Hello,

We grow cells on microcarrier beads and need a reusable glass spinner flask with two sidearms, for 3 L of medium. It will stand on the slow magnetic stirrers we already have, which have flat 200 mm square tops and run from 5 to 150 rpm. We expect to take 3,000 a year for our own sites and the laboratories we supply.

The beads are easily crushed, so whatever stirs must stay at least 3 mm off the floor and walls. The 3 L mark should be true within 5% with everything in place. No grease or bare metal may touch the culture.

Both sidearms must have standard GL45 necks, so that our vented and tubing caps fit, and must admit serological pipettes up to 20 mm across. We also pour from them.

Each flask is sterilised assembled and upright, in steam at 121 °C for 30 minutes, with the side caps loosened. Our autoclave gives each one a space 320 mm wide and 340 mm high. No pressure rating is needed. Afterwards it is stripped and washed by hand, without tools. People wear gloves, so no cap should need more than 4 N·m.

Empty, it should weigh no more than 3 kg, and it must not tip on a 10° slope, as it travels on trolleys.

This is premium laboratory ware: long service and easy cleaning matter more than the lowest price. We know you are a scientific glass workshop with a small plastics side. Moulds are affordable at this volume where a shape needs them, but skilled hours at the glass lathe are scarce.

Kind regards

# The design

**Fitting three litres between the plate and the shelf**

The stirrer top limits the body to 200 mm across and the autoclave limits the height to 340 mm. A slim body of 150 mm with 5 mm walls has 15,400 mm² inside, so 3 L stands 195 mm deep. A body of 186 mm has 24,300 mm² and needs only about 123 mm, before baffles and impeller are counted. With neck and cap on top, the wide one comes to 302 mm. Even with a shorter shoulder, the slim one would be some 50 mm taller and miss the shelf. I take 186 mm.

The wall is 5 mm. The body's skin is about 165,000 mm², which at 2.23 g/cm³ makes 1.84 kg; neck, arms and fittings bring the total to about 2.5 kg. A 7 mm wall would add 0.7 kg and break the 3 kg limit.

The heel has a 43 mm radius, which suits blown glass and leaves no corner for beads. It also pulls the footing in to a ring 100 mm across. To tip at 10° on a 50 mm radius, the centre of mass would have to be 50 / tan 10° = 284 mm up, level with the cap. That is safe.

**Stirring without touching the floor**

A loose bar on the floor would mill the beads. A pivot on the floor puts a bearing where they settle. So the impeller hangs from the centre cap, and the stirrer's magnet drags it round through the glass.

The shaft could turn in the cap, or stand still with the rotor turning on it. A bearing in the cap would sit about 220 mm above the magnet and take every side pull on that lever. On a fixed shaft the lower end of the bearing comes within 87 mm of the magnet's axis. I fix the shaft: an 8 mm borosilicate rod, 189 mm long, with a foot of 14.5 mm. A PTFE holder hangs on that foot and runs on the rod with 0.3 mm of play. The contact face is 54 mm². With rotor weight and magnet pull estimated at 5 N, the pressure is 5 / 54 = 0.1 MPa, so it runs without grease.

The magnet is a stock PTFE-covered bar, 15.9 x 101.6 mm, pushed through the holder. It also pins a PTFE blade 105 mm wide at the bottom. Both must leave through the neck. A neck too small for them would mean pulling the bar out inside the flask, so I choose a 120 mm jar thread with a 108.5 mm bore, which clears the blade by nearly 2 mm a side.

The blade's wide part hangs 6.5 mm above the flat floor. The floor rises 7 mm under the axis to fill the dead spot there, and the blade's middle clears that bump by 4.5 mm. Three baffles, pressed 12 mm into the wall, turn swirl into rising flow. Their faces stand 76 mm from the axis, over 23 mm beyond the blade.

**Holding a glass rod by hand**

The foot is at one end, so the nut has to slide on from the other, and nothing there may stand proud of the rod. I neck a round groove near the top and snap a split PTFE ring into it. A PEI nut with an M20 x 1.5 thread wedges this ring between two 90° cones, one in the nut and one in the cap. There is 1 mm left for tightening further. PTFE will bed in the autoclave and lose the preload. The ring then still acts as a shoulder, and bores of 8.2 mm hold the shaft's swing to about 1 mm at the bar. An O-ring on the nut, squeezed 17%, keeps it from working loose. It sits above the thread, so the thread can drain.

**Keeping beads out of the bearing**

The holder's bore is open at the bottom. A silicone plug closes it, pushed up to a shoulder 2 mm below the foot. Stopping just above the blade's slot would be easier but could trap over 8 mL of medium; at the shoulder it is about 0.5 mL. That pocket can't drain, so the plug must come out at every wash. The shaft itself pushes it out.

**Sidearms that lean**

An upright arm would have to stand beyond the 129 mm centre cap, at the very edge of the body. I set the arms 47° from upright, within about 5° of square to the shoulder, so each seal is nearly round. The side caps then stay over 24 mm clear of the centre cap, and the width over them is 286 mm.

Glass drips when poured, so a clear PP ring snaps over each rim to give a thin pouring edge. The cap's ceiling lands on this ring. A thin lip on the cap enters the 30 mm bore 0.1 mm tight a side and makes the main seal; a full turn lifts it 4 mm, clear of the rim, and vents the flask. At 0.2 mm the lip would drag twice as hard, and closing the cap could take up to 5 N·m.

**Closing the wide neck**

The centre cap pinches a 3 mm silicone liner by 0.45 mm, or 15%, between the rounded glass lip and a narrow ridge. A flat ceiling would squeeze a wider band and need more torque. Towards the glass the liner has a bonded PTFE face, 0.1 mm of its 3 mm. Bare silicone grips glass with a friction near 1, and could take 6 to 12 N·m to close; PTFE has about 0.15. The cap carries the impeller and stays tight in steam, so I want it stiffer than the PP side caps, which are loosened. I use PBT with 30% glass. Hot steam slowly attacks PBT, and that risk stays open: the buyer must say how many cycles a cap should last, and if PBT falls short in cycling tests, the cap must change to a plastic that withstands steam better, such as PPSU.

**Making 3,000 a year**

The flask is blown in a mould, which saves lathe hours and asks for round corners and coarse threads. Threaded arms are fused on, the baffles pressed into the reheated wall, and the glass annealed. The scale is engraved 0.15 mm deep and filled with fired enamel. The shaft is formed from drawn rod in the flame.

Caps and pouring rings justify injection moulds, with unscrewing cores for the caps. The centre cap's liner groove is too deep to strip off a core and is milled. PTFE can't be injection moulded, so holder, sleeve and split ring are turned and the blade is routed from sheet. The nut is turned from PEI rod. Liner and plug are die-cut from silicone sheet, the liner's with PTFE film bonded to one side. O-ring and stir bar are bought.

**Putting it together**

1. Feed the shaft up through the holder and push in the plug, using the bar as a pusher.
2. Slide the blade up its slot until its tabs spring into the upper slots, press the sleeve over them, and push the bar through.
3. Slide the nut onto the shaft, snap on the split ring and roll on the O-ring.
4. Tuck the liner into the cap, PTFE face outwards, and screw in the nut.
5. Snap on the pouring rings, lower the impeller in, and fit the caps.

**Check against the brief**

- Volume: met. Up to the 3 L mark, 135 mm above the floor, the plain cylinder holds 3.28 L. Heel, baffles and impeller take about 0.29 L, leaving 3.0 L.
- At least 3 mm off floor and walls: 4.5 mm at the bump as drawn, but not yet shown for every flask. The 1.5 mm to spare must cover the blown glass's height from lip to bump and the holder's wear, which lowers the rotor. Both need limits before release.
- 200 mm plate: met, 186 mm body.
- 5 to 150 rpm: to be tested on the customer's stirrers. The bar's underside is 20 mm above the plate, and the coupling slips if drag exceeds its torque.
- GL45 necks: met, 45 x 4 mm thread and 30 mm bore.
- Pouring: each sidearm has its ring; whether it pours without drips is to be tested.
- Pipettes: a 20 mm pipette enters with 5 mm a side. Held straight, it meets the impeller's top about 150 mm in, still above the 3 L level, so it must be leant past. Its reach is to be tested.
- Autoclave space: met, 302 mm high and about 292 mm wide with the side caps loosened by a full turn.
- Steam at 121 °C: to be tested over repeated cycles, above all the PBT cap and the bedding of the PTFE ring.
- No grease or bare metal: met; the magnet is sealed in PTFE.
- Stripping without tools: met in layout. The bar is held by friction alone, at an estimated 30 to 65 N, and this grip needs testing after autoclaving.
- Cap torque up to 4 N·m: to be tested. On the centre cap, the PTFE face rubs at a radius of 56 mm and the thread adds about 16 mm of lever: 0.15 x 56 + 16 = 24 mm, against 72 mm with bare silicone. At a pinch of 95 N that makes 2.3 N·m, and the rougher 6 to 12 N·m falls to a third, 2 to 4, with nothing to spare at the top. On the side caps, the lip's drag is 0.4 N·m and seating the cap takes 1.0, so 1.4 in all, against 1.8 with a lip 0.2 mm tight. In the same proportion the rougher 2.7 to 5 N·m falls to 2.1 to 3.9. The PTFE face may seal less well on an uneven rim, and so may the lightly pressed lip in an uneven bore. First mouldings must show that gloved hands can close every cap within 4 N·m and that it stays tight.
- Mass up to 3 kg: met by calculation, about 2.5 kg.
- 10° slope: met.
- Cost: not costed.
- Lathe hours: not worked out. The time to fuse the arms and press the baffles must be set against the hours we have for 3,000 a year.

The holder is the wear part, and its life on the glass is still unknown.

design.py (build123d, millimetres) builds the pieces and their assembly, and ends with product, the parts list, where each made piece names the folder of its shop programs. Its other words: bodies: what moves as one, the first standing still; joins: how the copies of a body hold; joints: a tree, each at 0 in the pose drawn; after: joints that move first; holds_by: the pair that keeps a setting, or hand, or load; flexible: thin and springy; stops: copies that meet at the end of a range; order: each copy with the way it comes from, and how far; show: about six seconds of the product at work; comes_out: pulls right out; bends: pressed aside as the other moves; yearly: how many are made in a year; spec: the ratings, loads, sizes and flows of such a product; fills: oil, gas, sand, potting or vacuum in a vessel, not drawn.

FILE: design.py
"""Glass spinner flask, 3 L, with two GL45 sidearms and a magnet-driven paddle that hangs from the centre cap."""

from math import ceil, cos, radians, sin, tan

from build123d import *


DRAFT = 1  # degrees, on mouldings

# Flask
BODY_R, HEEL_R, RIM_Z = 93, 43, 296
WALL, NECK_WALL = 5, 4
SHOULDER_Z, SHOULDER_R = 217, 35
NECK_R, NECK_Z, NECK_BLEND = 58.25, 262, 20
NECK_RING_Z, NECK_RING_H = 272.5, 0.5
NECK_THREAD, NECK_PITCH, NECK_THREAD_Z = 120, 5.08, (RIM_Z - 16.5, RIM_Z - 3.2)  # 120-400 jar finish
CROWN_R, RIM_ROUND = NECK_R - NECK_WALL / 2, 1.9  # round, fire-polished lip
BUMP_H, BUMP_R = 7, 15  # the floor is pushed up under the paddle
DISH_R, DISH_H = 45, 0.8  # recess inside the ring that it stands on
BAFFLE_ANGLES, BAFFLE_Z = (90, 210, 330), (41, 173)
BAFFLE_DEPTH, BAFFLE_W, BAFFLE_END_R = 12, 9, 16
MARK_Z, MARK_STEP = 54, 21.5
MARK_W, MARK_DEPTH, MARK_ROUND = 1.5, 0.15, 0.4
MARK_ANGLE, MARK_SWEEPS = 241, (28, 16)  # degrees round the flask
MARKS = [(MARK_Z + i * MARK_STEP, MARK_SWEEPS[i % 2]) for i in range(6)]

# Sidearms, GL45 neck: lengths run along the arm from where it crosses the flask's axis
ARM_ANGLE, ARM_Z, ARM_START, ARM_RIM = 47, 156, 95, 167.5
ARM_R, ARM_BORE_R, ARM_BLEND = 20.5, 16.5, 7
GL_THREAD, GL_PITCH, GL_BORE, GL_CLEAR, GL_LEAD_IN = 45, 4, 30, 24, 0.6
GL_THREAD_Z = (ARM_RIM - 19, ARM_RIM - 6.5)
GL_BEAD_R, GL_COLLAR_R = 24, 22
LIP_R, LIP_H, LIP_LEDGE, LIP_RAMP, LIP_GROOVE = 19.3, 5.5, 2.2, 0.9, 0.6  # seat of the pouring ring
POUR_R, POUR_TIGHT = 20.8, 0.1  # the ring clears the crests of the cap's thread, and is stretched on by this much a side

# Sidearm cap, GL45 cap
SIDE_D, SIDE_DEPTH, SIDE_TOP, SIDE_BAND = 54, 23.6, 2, 6.5
SIDE_CORE_R, SIDE_RIBS, SIDE_RIB_D = 24.6, 40, 2.4
SIDE_MOUTH_R, SIDE_MOUTH_H = 23.5, 3.5
SEAL_H = 3  # ceiling to rim, and the height of the pouring ring, which the ceiling lands on and clamps
SEAL_L, SEAL_T, SEAL_NOSE, SEAL_PRESS = 6.5, 0.7, 1, 0.1
SIDE_CEILING = ARM_RIM + SEAL_H

CAP_D, CAP_DEPTH, CAP_TOP, CAP_BAND = 129, 20.1, 3.4, 3
CAP_CORE_R, CAP_RIBS, CAP_RIB_D = 62.6, 72, 3.4
CAP_MOUTH_H = 1.5
LINER_T, LINER_D, LINER_HOLE = 3, 119.8, 25  # silicone of 30 Shore A, its lowest 0.1 a bonded PTFE film that slides on the glass
LINER_SQUEEZE = 0.45  # it is pinched between the rim and a ridge over it, by 95 N at 2.3 N m
RIDGE_H, RIDGE_W, RELIEF_R = 0.5, 1.4, (51, 58.5)  # the ridge stands in a relief of the ceiling
CEILING_Z = RIM_Z + LINER_T - LINER_SQUEEZE
LEDGE_R, LEDGE_Z, SOCKET_BEAD = 59, -LINER_T - 0.1, 0.15  # a ledge catches the liner's edge, and a bead its hole
SOCKET_R, SOCKET_H, SOCKET_THREAD_L = 12.8, 29.2, 11
SEAT_R, SEAT_H = 6.3, 7.5  # tube that guides the shaft's head
GLAND_R, GLAND_H, GLAND_LEAD_IN = 8.5, 16, 0.7  # bore that squeezes the O-ring, above the thread so that this drains

# Shaft and its clamp
SHAFT_D, SHAFT_L = 8, 189  # drawn rod, within 0.1
GUIDE_D, BEARING_D = 8.2, 8.3  # bores of nut and seat, and of the holder
FOOT_D, FOOT_H, FOOT_ROOT, HEAD_H = 14.5, 6, 1, 7.3  # foot, and shaft end to groove
SPLIT_BORE, SPLIT_CORD, SPLIT_GAP, SPLIT_PRESS = 6, 2.6, 5.2, 0.04
CONE_D = 11.2  # 90 degree mouths of nut and seat: they wedge the split ring into the groove, and once it has bedded the shaft still hangs centred in the lower
SPLIT_R = (SPLIT_BORE + SPLIT_CORD) / 2
CONE_GAP = SPLIT_R + SPLIT_CORD / 2 / sin(radians(45)) - CONE_D / 2 - SPLIT_PRESS  # from each mouth to the ring's middle: room to tighten further
SPLIT_Z = CEILING_Z - SEAT_H - CONE_GAP
SHAFT_Z = SPLIT_Z + HEAD_H - SHAFT_L
NUT_L, NUT_HEAD_D, NUT_HEAD_H, NUT_BODY_D = 41, 26, 7.5, 22.5  # the head's knurl is drawn plain
NUT_THREAD, NUT_PITCH, NUT_THREAD_Z = 20, 1.5, (21, 31)  # M20 x 1.5, whose bore the O-ring passes untouched
NUT_SHOULDER, NUT_RELIEF_D, NUT_NOSE_D = 18, 17.7, 16.5
NUT_GROOVE_D, NUT_GROOVE_Z = 12.7, (35, 38.5)
NUT_Z = SPLIT_Z - CONE_GAP - NUT_L
ORING_BORE, ORING_CORD = 12.4, 2.6  # AS568 size 112; its drag locks the nut, and the room above it vents and drains along the shaft

# Rotor: heights run from the holder's lower end
ROTOR_ANGLE, ROTOR_Z = 23, 16.5
HOLDER_D, HOLDER_L, EDGE = 25.4, 146, 0.5
STEP_Z, STEP_CONE_D = SHAFT_Z + FOOT_H - ROTOR_Z, 10.4  # the step hangs on the shaft's foot
HOLDER_BORE, HOLDER_MOUTH, POCKET_D, ROTOR_LIFT = 17, 20, 15.5, 2  # the foot runs in a close pocket at the bore's end
SLOT_W, SLOT_L = 1.8, 45
TAB_L, TAB_DEPTH, SAW_D = 30, 3.5, 125  # upper slots, run out by the saw
PLUG_D, PLUG_H = 19, 9.5
POCKET_Z = STEP_Z - FOOT_H - ROTOR_LIFT  # the plug is pushed up to this shoulder, so that the bore below it drains
BAR_D, BAR_L, BAR_Z = 15.9, 101.6, 11.5  # stock stir bar, 5/8 x 4 inch, ordered within 0.1 across so that every one is gripped
SLEEVE_D, SLEEVE_H, NOTCH_H = 32, 19, 9
BAR_TIGHT, SLEEVE_TIGHT = 0.25, 0.2  # interference on the diameter
BLADE_W, BLADE_TOP_W, BLADE_KNEE, BLADE_DROP = 105, 52, 92, 5
BLADE_T, BLADE_PLAY, CUTTER_R = 1.6, 0.3, 1.2

# Profiles: corners (r, z), or (r, z, radius)
BODY_OUTSIDE = [
    (0, BUMP_H), (4.3, BUMP_H, 4), (BUMP_R - 2.7, DISH_H, 11), (DISH_R - 1.5, DISH_H, 4), (DISH_R + 1.5, 0, 4), (BODY_R, 0, HEEL_R),
    (BODY_R, SHOULDER_Z, SHOULDER_R), (NECK_R, NECK_Z, NECK_BLEND), (NECK_R, NECK_RING_Z - 2, 3), (NECK_R + NECK_RING_H, NECK_RING_Z, 3), (NECK_R, NECK_RING_Z + 2, 3),
    (NECK_R, NECK_THREAD_Z[0] - 2, 1), *[(NECK_THREAD / 2, z) for z in NECK_THREAD_Z], (NECK_R, RIM_Z - 2.3, 0.6), (NECK_R, RIM_Z, RIM_ROUND), (CROWN_R - 1, RIM_Z),
]
BODY_INSIDE = [
    (0, BUMP_H + WALL), (6, BUMP_H + WALL, 9), (BUMP_R, WALL, 6), (BODY_R - WALL, WALL, HEEL_R - WALL),
    (BODY_R - WALL, SHOULDER_Z - 1.7, SHOULDER_R - WALL), (NECK_R - NECK_WALL, NECK_Z - 3, NECK_BLEND + WALL),
    (NECK_R - NECK_WALL, RIM_Z, RIM_ROUND), (CROWN_R, RIM_Z), (CROWN_R, RIM_Z + 1),
]
ARM_OUTSIDE = [
    (ARM_R, ARM_START), (ARM_R, ARM_RIM - 37, 2), (GL_COLLAR_R, ARM_RIM - 35, 2), (GL_COLLAR_R, ARM_RIM - 29, 1),
    (GL_BEAD_R, ARM_RIM - 27.5, 1.5), (GL_BEAD_R, ARM_RIM - GL_CLEAR - 1, 1.5), (ARM_R + 0.6, ARM_RIM - GL_CLEAR + 0.5, 1),
    (ARM_R + 0.6, GL_THREAD_Z[0] - 1.5), *[(GL_THREAD / 2, z) for z in GL_THREAD_Z], (ARM_R, ARM_RIM - LIP_H),
    (LIP_R - LIP_GROOVE, ARM_RIM - LIP_H, 1), (LIP_R - LIP_GROOVE, ARM_RIM - LIP_LEDGE - LIP_RAMP, 1), (LIP_R, ARM_RIM - LIP_LEDGE, 1), (LIP_R, ARM_RIM, 0.8),
    (GL_BORE / 2, ARM_RIM),
]
ARM_INSIDE = [
    (ARM_BORE_R, ARM_START - 5), (ARM_BORE_R, ARM_RIM - 12, 8), (GL_BORE / 2, ARM_RIM - 6, 8),
    (GL_BORE / 2, ARM_RIM - GL_LEAD_IN), (GL_BORE / 2 + 1, ARM_RIM - GL_LEAD_IN + 1),
]
NUT_OUTSIDE = [
    (NUT_HEAD_D / 2 - 1.5, 0), (NUT_HEAD_D / 2, 1.5), (NUT_HEAD_D / 2, NUT_HEAD_H - 1), (NUT_BODY_D / 2, NUT_HEAD_H + 0.75),
    (NUT_BODY_D / 2, NUT_SHOULDER - 0.5), (NUT_BODY_D / 2 - 0.5, NUT_SHOULDER), (NUT_THREAD / 2, NUT_SHOULDER), (NUT_THREAD / 2, NUT_THREAD_Z[1] - 1),
    (NUT_NOSE_D / 2, NUT_THREAD_Z[1] + 0.75), (NUT_NOSE_D / 2, NUT_L - 0.8), (NUT_NOSE_D / 2 - 0.8, NUT_L),
]
NUT_GROOVES = [(NUT_GROOVE_D, *NUT_GROOVE_Z), (NUT_RELIEF_D, NUT_SHOULDER, NUT_THREAD_Z[0])]
SHAFT_OUTSIDE = [(0, 0), (FOOT_D / 2, 0, 1.5), (FOOT_D / 2, FOOT_H, 0.6), (SHAFT_D / 2, FOOT_H, FOOT_ROOT), (SHAFT_D / 2, SHAFT_L, 1.5), (0, SHAFT_L)]

ARMS = [Location((0, 0, ARM_Z), (0, side * ARM_ANGLE, 0)) for side in (-1, 1)]
ROTOR = Location((0, 0, ROTOR_Z), (0, 0, ROTOR_ANGLE))
STANDING = (Align.CENTER, Align.CENTER, Align.MIN)


def taper(height):
    return height * tan(radians(DRAFT))


def outline(points):
    """A sketch through the corners (u, v), or (u, v, radius) where one is rounded."""
    with BuildSketch() as sketch:
        Polygon(*[point[:2] for point in points], align=None)
        for u, v, *radius in points:
            if radius:
                fillet(sketch.vertices().sort_by_distance((u, v, 0))[0], radius[0])
    return sketch.sketch


def turned(points, solid=False):
    """The profile (r, z) revolved about Z; solid closes it to the axis."""
    ends = [(0, end[1]) for end in (points[-1], points[0]) if solid and end[0]]
    with BuildPart() as body:
        with BuildSketch(Plane.XZ):
            add(outline(points + ends))
        revolve(axis=Axis.Z)
    return body.part


def baffle(grow):
    """The tool that dents the wall on +X, grown by a thickness."""
    half = BAFFLE_W / 2 + grow
    with BuildPart() as tool:
        with BuildSketch(Plane.XZ):
            with Locations((BODY_R - BAFFLE_DEPTH - grow, sum(BAFFLE_Z) / 2)):
                RectangleRounded(60, BAFFLE_Z[1] - BAFFLE_Z[0] + 2 * grow, BAFFLE_END_R + grow, align=(Align.MIN, Align.CENTER))
        extrude(amount=half, both=True)
        fillet(tool.edges().filter_by(Axis.Y, reverse=True), half - 0.5)
    return tool.part


def blown(body, arm, grow, arm_blend, baffle_blend):
    """One skin of the flask, filled: the body with both arms blended on and three baffles pressed in."""
    with BuildPart() as skin:
        add(turned(body, solid=True), rotation=(0, 0, 45))
        with Locations(*ARMS):
            add(turned(arm, solid=True), rotation=(0, 0, 90))
        fillet(skin.edges(Select.NEW), arm_blend)
        for angle in BAFFLE_ANGLES:
            add(baffle(grow), rotation=(0, 0, angle), mode=Mode.SUBTRACT)
            fillet(skin.edges(Select.NEW), baffle_blend)
    return skin.part


def make_flask():
    with BuildPart() as flask:
        add(blown(BODY_OUTSIDE, ARM_OUTSIDE, 0, ARM_BLEND, WALL + 2.5))
        add(blown(BODY_INSIDE, ARM_INSIDE, WALL, ARM_BLEND + 4, 2.5), mode=Mode.SUBTRACT)
        for z, sweep_angle in MARKS:
            with BuildSketch(Plane.XZ.rotated((0, 0, MARK_ANGLE))):
                with Locations((BODY_R - MARK_DEPTH, z)):
                    RectangleRounded(1, MARK_W, MARK_ROUND, align=(Align.MIN, Align.CENTER))
            revolve(axis=Axis.Z, revolution_arc=sweep_angle, mode=Mode.SUBTRACT)
        with BuildSketch(Plane.XY.rotated((0, 0, MARK_ANGLE)).offset(MARK_Z - MARK_W / 2)):
            with Locations((BODY_R - MARK_DEPTH, 0)):
                RectangleRounded(1, MARK_W, MARK_ROUND, align=(Align.MIN, Align.CENTER))
        extrude(amount=MARKS[-1][0] - MARK_Z + MARK_W, mode=Mode.SUBTRACT)
    return flask.part


def rib(core_r, d, low, high):
    """A round grip rib on +X that leans with the skirt's draft."""
    with BuildPart() as grip:
        with Locations(Location((core_r - 0.1 * d, 0, low), (0, -DRAFT / 2, 0))):
            Cone(d / 2, d / 2 - taper(high - low) * 0.6, high - low, align=STANDING)
        fillet(grip.edges().sort_by(Axis.Z)[-1], d / 4)
    return grip.part


def make_centre_cap():
    """z = 0 is the ceiling."""
    band_z, bore_r, guide_r = CAP_BAND - CAP_DEPTH, NECK_THREAD / 2, GUIDE_D / 2
    skirt = [
        (0, CAP_TOP), (CAP_CORE_R - taper(CAP_TOP - band_z), CAP_TOP, 1), (CAP_CORE_R, band_z), (CAP_D / 2 - taper(CAP_BAND), band_z, 0.8),
        (CAP_D / 2, -CAP_DEPTH), (bore_r + 1.2, -CAP_DEPTH), (bore_r + 0.6, CAP_MOUTH_H - CAP_DEPTH - 0.6), (bore_r, CAP_MOUTH_H - CAP_DEPTH),
    ]
    # Ledge and groove for the liner's edge, and the sealing ridge
    ceiling = [
        (bore_r, LEDGE_Z - 1.7), (LEDGE_R, LEDGE_Z - 1), (LEDGE_R, LEDGE_Z), (bore_r, LEDGE_Z), (bore_r, 0), (RELIEF_R[1], 0), (RELIEF_R[1] - RIDGE_H, RIDGE_H, 0.4),
        (CROWN_R + RIDGE_W / 2, RIDGE_H), (CROWN_R + RIDGE_W / 6, 0, 0.4), (CROWN_R - RIDGE_W / 6, 0, 0.4), (CROWN_R - RIDGE_W / 2, RIDGE_H),
        (RELIEF_R[0] + 1.5, RIDGE_H), (RELIEF_R[0], 0),
    ]
    # Socket for the nut, with a bead that keeps the liner, and the seat inside it
    socket = [
        (SOCKET_R, 0, 0.4), (SOCKET_R, -LINER_T), (SOCKET_R + SOCKET_BEAD, -LINER_T - 0.3), (SOCKET_R + SOCKET_BEAD, -LINER_T - 0.8), (SOCKET_R, -LINER_T - 2),
        (SOCKET_R - taper(SOCKET_H) / 2, -SOCKET_H, 0.5), (NUT_THREAD / 2, -SOCKET_H), (NUT_THREAD / 2, SOCKET_THREAD_L - SOCKET_H),
        (GLAND_R + GLAND_LEAD_IN, -GLAND_H - 2), (GLAND_R, -GLAND_H), (GLAND_R, -SEAT_H - 2), (GLAND_R - taper(SEAT_H), 0, 0.6),
    ]
    seat = [
        (SEAT_R + taper(SEAT_H), 0, 0.6), (SEAT_R, -SEAT_H), (CONE_D / 2, -SEAT_H), (guide_r + taper(SEAT_H) / 2, CONE_D / 2 - guide_r - taper(SEAT_H) / 2 - SEAT_H),
        (guide_r, 0, 0.8), (0, 0),
    ]
    with BuildPart() as cap:
        add(turned(skirt + ceiling + socket + seat))
        with PolarLocations(0, CAP_RIBS):
            add(rib(CAP_CORE_R, CAP_RIB_D, band_z - 0.5, CAP_TOP - 0.3))
    return cap.part


def make_liner():
    with BuildPart() as liner:
        with BuildSketch():
            Circle(LINER_D / 2)
            Circle(LINER_HOLE / 2, mode=Mode.SUBTRACT)
        extrude(amount=LINER_T)
    return liner.part


def make_sidearm_cap():
    """z = 0 is the ceiling."""
    band_z, bore_r = SIDE_BAND - SIDE_DEPTH, GL_THREAD / 2
    root_r = GL_BORE / 2
    skirt = [
        (0, SIDE_TOP), (SIDE_CORE_R - taper(SIDE_TOP - band_z), SIDE_TOP, 1), (SIDE_CORE_R, band_z), (SIDE_D / 2 - taper(SIDE_BAND), band_z, 0.6),
        (SIDE_D / 2, -SIDE_DEPTH), (SIDE_MOUTH_R + 0.3, -SIDE_DEPTH), (SIDE_MOUTH_R, SIDE_MOUTH_H - SIDE_DEPTH - 1), (bore_r, SIDE_MOUTH_H - SIDE_DEPTH), (bore_r, 0, 0.8),
    ]
    lip = [
        (root_r, 0, 0.5), (root_r, -SEAL_H), (root_r + SEAL_PRESS, SEAL_NOSE - SEAL_L, 1), (root_r - 0.1, -SEAL_L),
        (root_r - 0.5, -SEAL_L), (root_r - SEAL_T, 0, 0.5), (0, 0),
    ]
    with BuildPart() as cap:
        add(turned(skirt + lip))
        with PolarLocations(0, SIDE_RIBS):
            add(rib(SIDE_CORE_R + 0.2, SIDE_RIB_D, band_z - 0.5, SIDE_TOP - 0.3))
    return cap.part


def make_pouring_ring():
    # z = 0 lies on the glass rim; the bead's ramp bears on the groove's and draws the ring down
    seat_r, bead_r, foot = LIP_R - POUR_TIGHT, LIP_R - LIP_GROOVE - POUR_TIGHT, 0.5 - LIP_H
    bead_z = -LIP_LEDGE - LIP_RAMP
    return turned([
        (seat_r - 1.4, 0), (seat_r, 0, 0.7), (seat_r, -LIP_LEDGE, 1), (bead_r, bead_z, 1), (bead_r, bead_z - 0.8), (seat_r + 0.3, foot),
        (POUR_R, foot), (POUR_R - taper(SEAL_H - foot), SEAL_H), (POUR_R - 0.9, SEAL_H), (seat_r - 1.2, 0.7),
    ])


def make_retaining_nut():
    """z = 0 is the face of the knurled head."""
    with BuildPart() as nut:
        add(turned(NUT_OUTSIDE, solid=True))
        with BuildSketch(Plane.XZ):
            for root_d, low, high in NUT_GROOVES:
                with Locations((root_d / 2, low)):
                    Rectangle(NUT_THREAD, high - low, align=Align.MIN)
        revolve(axis=Axis.Z, mode=Mode.SUBTRACT)
        with Locations((0, 0, NUT_L)):
            CounterSinkHole(GUIDE_D / 2, CONE_D / 2, counter_sink_angle=90)
    return nut.part


def make_o_ring():
    with BuildPart() as ring:
        Torus((ORING_BORE + ORING_CORD) / 2, ORING_CORD / 2)
    return ring.part


def make_split_ring():
    with BuildPart() as ring:
        Torus(SPLIT_R, SPLIT_CORD / 2)
        Box(SPLIT_BORE * 2, SPLIT_GAP, SPLIT_CORD * 2, align=(Align.MIN, Align.CENTER, Align.CENTER), mode=Mode.SUBTRACT)
    return ring.part


def make_shaft():
    with BuildPart() as shaft:
        add(turned(SHAFT_OUTSIDE))
        with Locations((0, 0, SHAFT_L - HEAD_H)):
            Torus(SPLIT_R, SPLIT_CORD / 2, mode=Mode.SUBTRACT)
    return shaft.part


def make_holder():
    """The bar lies along X, the blade in the YZ plane."""
    with BuildPart() as holder:
        Cylinder(HOLDER_D / 2, HOLDER_L, align=STANDING)
        chamfer(holder.edges().filter_by(GeomType.CIRCLE), EDGE)
        with Locations(Rot(X=180)):
            CounterSinkHole(HOLDER_BORE / 2, HOLDER_MOUTH / 2, depth=POCKET_Z, counter_sink_angle=60)
        Cylinder(POCKET_D / 2, STEP_Z, align=STANDING, mode=Mode.SUBTRACT)
        with Locations(Location((0, 0, STEP_Z), (180, 0, 0))):
            CounterSinkHole(BEARING_D / 2, STEP_CONE_D / 2, counter_sink_angle=118)
        with BuildSketch(Plane.YZ):
            with Locations((0, BAR_Z)):
                Circle((BAR_D - BAR_TIGHT) / 2)
        extrude(amount=HOLDER_D, both=True, mode=Mode.SUBTRACT)
        with BuildSketch(Plane.YZ):
            Rectangle(2 * HOLDER_D, 2 * SLOT_L)
            with Locations(*[(side * (HOLDER_D / 2 - TAB_DEPTH + SAW_D / 2), HOLDER_L) for side in (-1, 1)]):
                SlotCenterToCenter(2 * TAB_L, SAW_D, rotation=90)
        extrude(amount=SLOT_W / 2, both=True, mode=Mode.SUBTRACT)
    return holder.part


def make_plug():
    with BuildPart() as plug:
        Cylinder(PLUG_D / 2, PLUG_H, align=STANDING)
    return plug.part


def blade_corners():
    """The blade's outline, anticlockwise; v = 0 is the holder's lower end."""
    edge, tab, finger = HOLDER_D / 2 + BLADE_PLAY, HOLDER_D / 2 - TAB_DEPTH + BLADE_PLAY, HOLDER_D / 2 - BLADE_PLAY
    top = HOLDER_L - SLEEVE_H + NOTCH_H - 2 * BLADE_PLAY
    half = [
        (HOLDER_D / 2, 0, 3), (HOLDER_D / 2 + 6, -BLADE_DROP, 3), (BLADE_W / 2 + 0.5, -BLADE_DROP, 2), (BLADE_TOP_W / 2, BLADE_KNEE, 10), (BLADE_TOP_W / 2, top, 3),
        (finger, top, CUTTER_R), (finger, HOLDER_L - 1, 0.8), (tab, HOLDER_L - 1, 0.8), (tab, HOLDER_L - TAB_L, 0.8), (edge, HOLDER_L - TAB_L, CUTTER_R), (edge, SLOT_L - 2 * BLADE_PLAY, CUTTER_R),
    ]
    return half + [(-u, v, radius) for u, v, radius in reversed(half)]


def make_blade():
    with BuildPart() as blade:
        with BuildSketch():
            add(outline(blade_corners()))
            with Locations((0, BAR_Z)):
                Circle((BAR_D + BLADE_PLAY) / 2, mode=Mode.SUBTRACT)
        extrude(amount=BLADE_T)
    return blade.part


def make_sleeve():
    with BuildPart() as sleeve:
        with BuildSketch():
            Circle(SLEEVE_D / 2)
            Circle((HOLDER_D - SLEEVE_TIGHT) / 2, mode=Mode.SUBTRACT)
        extrude(amount=SLEEVE_H)
        chamfer(sleeve.edges().filter_by(GeomType.CIRCLE), EDGE)
        Box(SLOT_W, 2 * SLEEVE_D, 2 * NOTCH_H, mode=Mode.SUBTRACT)
    return sleeve.part


def make_stir_bar():
    with BuildPart() as bar:
        with BuildSketch():
            SlotOverall(BAR_L, BAR_D)
            split(bisect_by=Plane.XZ)
        revolve(axis=Axis.X)
    return bar.part


if __name__ == "__main__":
    sidearm_cap, pouring_ring = make_sidearm_cap(), make_pouring_ring()
    assembly = Compound(children=[
        Location((0, 0, 0)) * make_flask(),  # Flask-1
        *[arm * Pos(Z=ARM_RIM) * pouring_ring for arm in ARMS],  # Pouring ring
        *[arm * Pos(Z=SIDE_CEILING) * sidearm_cap for arm in ARMS],  # Sidearm cap
        Location((0, 0, CEILING_Z)) * make_centre_cap(),  # Centre cap-1
        Location((0, 0, CEILING_Z - LINER_T)) * make_liner(),  # Liner-1
        Location((0, 0, NUT_Z)) * make_retaining_nut(),  # Retaining nut-1
        Location((0, 0, NUT_Z + sum(NUT_GROOVE_Z) / 2)) * make_o_ring(),  # O-ring-1
        Location((0, 0, SPLIT_Z)) * make_split_ring(),  # Split ring-1
        Location((0, 0, SHAFT_Z)) * make_shaft(),  # Shaft-1
        ROTOR * make_holder(),  # Holder-1
        ROTOR * Pos(Z=POCKET_Z - PLUG_H) * make_plug(),  # Plug-1
        ROTOR * Plane.YZ.offset(-BLADE_T / 2).location * make_blade(),  # Blade-1
        ROTOR * Pos(Z=HOLDER_L - SLEEVE_H) * make_sleeve(),  # Sleeve-1
        ROTOR * Pos(Z=BAR_Z) * make_stir_bar(),  # Stir bar-1
    ])


def on_arm(arm, length):
    return list((arm * Pos(Z=length)).position)


def on_rotor(x, y, z):
    return list((ROTOR * Pos(x, y, z)).position)


def thread(male, d, pitch, start, end):
    return {"male": male, "d": d, "pitch": pitch, "from": start, "to": end}


def act(name, joint, grip, at, hold, by, curve):
    return {"act": name, "joint": joint, "from": curve[0][0], "to": curve[-1][0], "grip": grip, "at": at, "hold": hold, "by": by, "curve": curve, "source": "worked"}


FLASK_THREADS = [
    thread(True, NECK_THREAD, NECK_PITCH, *[[0, 0, z] for z in NECK_THREAD_Z]),
    *[thread(True, GL_THREAD, GL_PITCH, *[on_arm(arm, z) for z in GL_THREAD_Z]) for arm in ARMS],
]
CAP_THREADS = [
    thread(False, NECK_THREAD, NECK_PITCH, [0, 0, CAP_MOUTH_H - CAP_DEPTH], [0, 0, LEDGE_Z - 2]),
    thread(False, NUT_THREAD, NUT_PITCH, [0, 0, -SOCKET_H], [0, 0, SOCKET_THREAD_L - SOCKET_H]),
]
SIDE_THREADS = [thread(False, GL_THREAD, GL_PITCH, [0, 0, SIDE_MOUTH_H - SIDE_DEPTH], [0, 0, -SEAL_H])]
UP, DOWN = [0, 0, 1], [0, 0, -1]
ARM_WAYS = [[side * sin(radians(ARM_ANGLE)), 0, cos(radians(ARM_ANGLE))] for side in (-1, 1)]
BAR_WAY = [cos(radians(ROTOR_ANGLE)), sin(radians(ROTOR_ANGLE)), 0]
# Where each comes free: degrees for the threads, mm for the rest
SIDE_OFF = ceil(360 * (GL_THREAD_Z[1] - SIDE_CEILING + SIDE_DEPTH - SIDE_MOUTH_H) / GL_PITCH)
CAP_OFF = ceil(360 * (NECK_THREAD_Z[1] - CEILING_Z + CAP_DEPTH - CAP_MOUTH_H) / NECK_PITCH)
NUT_OFF = ceil(360 * (NUT_Z + NUT_THREAD_Z[1] - CEILING_Z + SOCKET_H) / NUT_PITCH)
BAR_OFF, PLUG_OFF = ceil((BAR_L + HOLDER_D) / 2), ceil(POCKET_Z)
LIFTED_OUT = {"centre cap": CAP_OFF}
UNPINNED = {**LIFTED_OUT, "bar": BAR_OFF, "sleeve": SLEEVE_H}
SIDE_GRIPS, CAP_GRIP = [on_arm(arm, ARM_RIM - 5) for arm in ARMS], [0, -CAP_CORE_R, RIM_Z - 5]
SIDE_OPENING = [[0, 800], [10, 400], [170, 400], [220, 30], [SIDE_OFF, 20]]

product = {
    "name": "Glass spinner flask, 3 L, with two sidearms",
    "yearly": 3000,
    "pieces": {
        "Flask": {"folder": "flask", "material": "borosilicate glass 3.3", "finish": "clear", "threads": FLASK_THREADS},
        "Pouring ring": {"folder": "pouring_ring", "material": "PP", "finish": "clear"},
        "Sidearm cap": {"folder": "sidearm_cap", "material": "PP", "finish": "#e8801e plastic", "threads": SIDE_THREADS},
        "Centre cap": {"folder": "centre_cap", "material": "PBT-GF30", "finish": "#e8801e plastic", "threads": CAP_THREADS},
        "Liner": {"folder": "liner", "material": "silicone", "finish": "#9c3428 rubber"},
        "Retaining nut": {"folder": "retaining_nut", "material": "PEI", "finish": "#dcd4c2 plastic",
                          "threads": [thread(True, NUT_THREAD, NUT_PITCH, *[[0, 0, z] for z in NUT_THREAD_Z])]},
        "O-ring": {"bought": f"ORING {ORING_BORE}x{ORING_CORD}", "material": "rubber FKM"},
        "Split ring": {"folder": "split_ring", "material": "PTFE", "finish": "white plastic"},
        "Shaft": {"folder": "shaft", "material": "borosilicate glass 3.3", "finish": "clear"},
        "Holder": {"folder": "holder", "material": "PTFE", "finish": "white plastic"},
        "Plug": {"folder": "plug", "material": "silicone", "finish": "#9c3428 rubber"},
        "Blade": {"folder": "blade", "material": "PTFE", "finish": "white plastic", "flexible": True},
        "Sleeve": {"folder": "sleeve", "material": "PTFE", "finish": "white plastic"},
        "Stir bar": {"bought": f"magnetic stir bar {BAR_L} x {BAR_D}, alnico in PTFE", "material": "PTFE", "finish": "white plastic", "grams": 85},
    },
    "bodies": {
        "flask": ["Flask-1", "Pouring ring-1", "Pouring ring-2"],
        "left cap": ["Sidearm cap-1"],
        "right cap": ["Sidearm cap-2"],
        "centre cap": ["Centre cap-1", "Liner-1"],
        "nut": ["Retaining nut-1", "O-ring-1", "Split ring-1", "Shaft-1"],
        "rotor": ["Holder-1"],
        "blade": ["Blade-1"],
        "plug": ["Plug-1"],
        "sleeve": ["Sleeve-1"],
        "bar": ["Stir bar-1"],
    },
    "joins": [
        ["Pouring ring-1", "Flask-1", "snap"], ["Pouring ring-2", "Flask-1", "snap"], ["Liner-1", "Centre cap-1", "snap"],
        ["Split ring-1", "Shaft-1", "snap"],
    ],
    "joints": [
        *[{"name": name, "type": "screw", "on": "flask", "moves": name, "at": on_arm(arm, ARM_RIM), "axis": way, "pitch": GL_PITCH,
           "range": [0, SIDE_OFF], "comes_out": True, "holds_by": [cap, "Flask-1"]}
          for name, cap, arm, way in zip(("left cap", "right cap"), ("Sidearm cap-1", "Sidearm cap-2"), ARMS, ARM_WAYS)],
        # Off its thread, the cap lifts the whole impeller out through the neck
        {"name": "centre cap", "type": "screw", "on": "flask", "moves": "centre cap", "at": [0, 0, RIM_Z], "axis": UP, "pitch": NECK_PITCH,
         "range": [0, CAP_OFF], "comes_out": True, "holds_by": ["Liner-1", "Flask-1"]},
        {"name": "nut", "type": "screw", "on": "centre cap", "moves": "nut", "at": [0, 0, NUT_Z], "axis": DOWN, "pitch": NUT_PITCH,
         "range": [0, NUT_OFF], "comes_out": True, "holds_by": ["O-ring-1", "Centre cap-1"], "after": LIFTED_OUT},
        # The stirrer's magnet turns the rotor through the floor. It hangs on the shaft's foot, and falls back there if a hand lifts it
        {"name": "stir", "type": "turn-slide", "on": "nut", "moves": "rotor", "at": on_rotor(0, 0, STEP_Z), "axis": UP, "range": [0, ROTOR_LIFT], "holds_by": "hand"},
        # Once off the holder, the sleeve hangs loose on the shaft until the nut is off too
        {"name": "sleeve", "type": "slide", "on": "rotor", "moves": "sleeve", "at": on_rotor(0, 0, HOLDER_L), "axis": UP,
         "range": [0, SLEEVE_H], "comes_out": True, "holds_by": ["Sleeve-1", "Holder-1"], "after": LIFTED_OUT},
        {"name": "bar", "type": "slide", "on": "rotor", "moves": "bar", "at": on_rotor(0, 0, BAR_Z), "axis": BAR_WAY,
         "range": [0, BAR_OFF], "comes_out": True, "holds_by": ["Stir bar-1", "Holder-1"], "after": LIFTED_OUT},
        # Unpinned, the blade is drawn off with its tabs sprung apart, and the plug can follow
        {"name": "blade", "type": "slide", "on": "rotor", "moves": "blade", "at": on_rotor(0, 0, 0), "axis": DOWN,
         "range": [0, HOLDER_L], "comes_out": True, "holds_by": ["Blade-1", "Stir bar-1"], "after": UNPINNED},
        {"name": "plug", "type": "slide", "on": "rotor", "moves": "plug", "at": on_rotor(0, 0, POCKET_Z), "axis": DOWN,
         "range": [0, PLUG_OFF], "comes_out": True, "holds_by": ["Plug-1", "Holder-1"], "after": {**UNPINNED, "blade": HOLDER_L}},
    ],
    "bends": [["Blade-1", "Holder-1"]],
    "stops": [
        {"joint": "stir.slide", "at": 0, "between": ["Holder-1", "Shaft-1"]},
        {"joint": "stir.slide", "at": ROTOR_LIFT, "between": ["Plug-1", "Shaft-1"]},
    ],
    "order": [
        {"group": "impeller", "steps": [
            {"put": ["Holder-1"]},
            {"put": ["Shaft-1"], "from": DOWN, "travel": 290},
            {"put": ["Plug-1"], "from": DOWN, "travel": 95},
            {"put": ["Blade-1"], "from": DOWN, "travel": 150},
            {"put": ["Sleeve-1"], "from": UP, "travel": 160},
            {"put": ["Stir bar-1"], "from": BAR_WAY, "travel": 70},
            {"put": ["Retaining nut-1"], "from": UP, "travel": 55},
            {"put": ["Split ring-1"], "from": UP, "travel": 12},
            {"put": ["O-ring-1"], "from": UP, "travel": 25},
            {"group": "cap", "steps": [{"put": ["Centre cap-1"]}, {"put": ["Liner-1"], "from": DOWN, "travel": 30}]},
            {"put": ["@cap"], "from": UP, "travel": 35},
        ]},
        {"put": ["Flask-1"]},
        *[{"put": [f"Pouring ring-{i}"], "from": way, "travel": 10} for i, way in enumerate(ARM_WAYS, 1)],
        {"put": ["@impeller"], "from": UP, "travel": 295},
        *[{"put": [f"Sidearm cap-{i}"], "from": way, "travel": 30} for i, way in enumerate(ARM_WAYS, 1)],
    ],
    "show": [
        {"move": {"right cap": SIDE_OFF}, "seconds": 1.2},
        {"move": {"right cap": 0}, "seconds": 1.2},
        {"move": {"stir.turn": 1080}, "seconds": 4, "steady": True},
    ],
    "fills": [{"in": "Flask-1", "of": "water", "litres": 3}],
    "spec": {
        "size": [286, 2 * BODY_R, CEILING_Z + CAP_TOP],
        "mates": [["Flask-1", "GL45 neck"], ["Sidearm cap-1", "GL45 cap"]],
        "wetted": ["Flask-1", "Shaft-1", "Holder-1", "Blade-1", "Sleeve-1", "Stir bar-1", "Plug-1",
                   "Centre cap-1", "Liner-1", "Retaining nut-1", "O-ring-1", "Split ring-1", "Sidearm cap-1", "Sidearm cap-2", "Pouring ring-1", "Pouring ring-2"],
        "meets": ["water", "ethanol", "autoclave"],
        "range_c": [4, 121],
        "rpm": 150,
        "flows": [{"of": "water", "bar": 0, "in": on_arm(ARMS[0], ARM_RIM - 8), "out": on_arm(ARMS[1], ARM_RIM - 8), "bore": 28}],
        "acts": [
            act("screw cap open, sidearm, to fill or sample", "right cap", "Sidearm cap-2", SIDE_GRIPS[1], "Flask-1", [["Sidearm cap-2", "Flask-1"]], SIDE_OPENING),
            {"act": "put a pipette through the sidearm", "mate": "serological pipette", "hold": "Flask-1", "at": on_arm(ARMS[1], ARM_RIM), "by": [],
             "curve": [[0, 0.3], [200, 0.3]], "source": "worked"},
            act("screw cap close, sidearm", "right cap", "Sidearm cap-2", SIDE_GRIPS[1], "Flask-1", [["Sidearm cap-2", "Flask-1"], ["Sidearm cap-2", "Pouring ring-2"]],
                [[SIDE_OFF, 20], [220, 30], [170, 400], [10, 400], [0, 1400]]),
            # 2.5 kg of flask and 3 kg of medium
            {"act": "lift off the stirrer", "mate": "stirrer plate", "grip": "Flask-1", "at": [0, -NECK_R, NECK_Z + 12], "by": [], "curve": [[0, 54], [100, 54]], "source": "worked"},
            act("screw cap open, other sidearm, to pour", "left cap", "Sidearm cap-1", SIDE_GRIPS[0], "Flask-1", [["Sidearm cap-1", "Flask-1"]], SIDE_OPENING),
            act("screw cap open, centre, to lift the impeller out", "centre cap", "Centre cap-1", CAP_GRIP, "Flask-1", [["Liner-1", "Flask-1"]], [[0, 2100], [32, 100], [CAP_OFF, 60]]),
            act("fitting nut, undo", "nut", "Retaining nut-1", [0, -NUT_HEAD_D / 2, NUT_Z + NUT_HEAD_H / 2], "Centre cap-1",
                [["Split ring-1", "Centre cap-1"], ["O-ring-1", "Centre cap-1"]], [[0, 400], [20, 150], [850, 120], [1300, 5], [NUT_OFF, 5]]),
            act("push the stir bar out", "bar", "Stir bar-1", on_rotor(-BAR_L / 2, 0, BAR_Z), "Holder-1",
                [["Stir bar-1", "Holder-1"]], [[0, 45], [2, 35], [30, 35], [43, 17], [56, 0], [BAR_OFF, 0]]),
            act("pull the sleeve off", "sleeve", "Sleeve-1", on_rotor(SLEEVE_D / 2, 0, HOLDER_L - 5), "Holder-1", [["Sleeve-1", "Holder-1"]], [[0, 25], [2, 20], [SLEEVE_H, 0]]),
            act("push the plug out with the shaft, to wash the bearing", "plug", "Plug-1", on_rotor(0, 0, POCKET_Z), "Holder-1",
                [["Plug-1", "Holder-1"]], [[0, 18], [2, 15], [POCKET_Z - SLOT_L, 15], [POCKET_Z - PLUG_H, 5], [PLUG_OFF, 0]]),
            act("spin the paddle to check it", "stir.turn", "Blade-1", on_rotor(0, -BLADE_W / 2 + 8, 5), "Centre cap-1", [["Holder-1", "Shaft-1"]], [[0, 0.03], [360, 0.03]]),
            act("screw cap close, centre", "centre cap", "Centre cap-1", CAP_GRIP, "Flask-1", [["Liner-1", "Flask-1"]], [[CAP_OFF, 60], [32, 100], [0, 2300]]),
        ],
    },
}
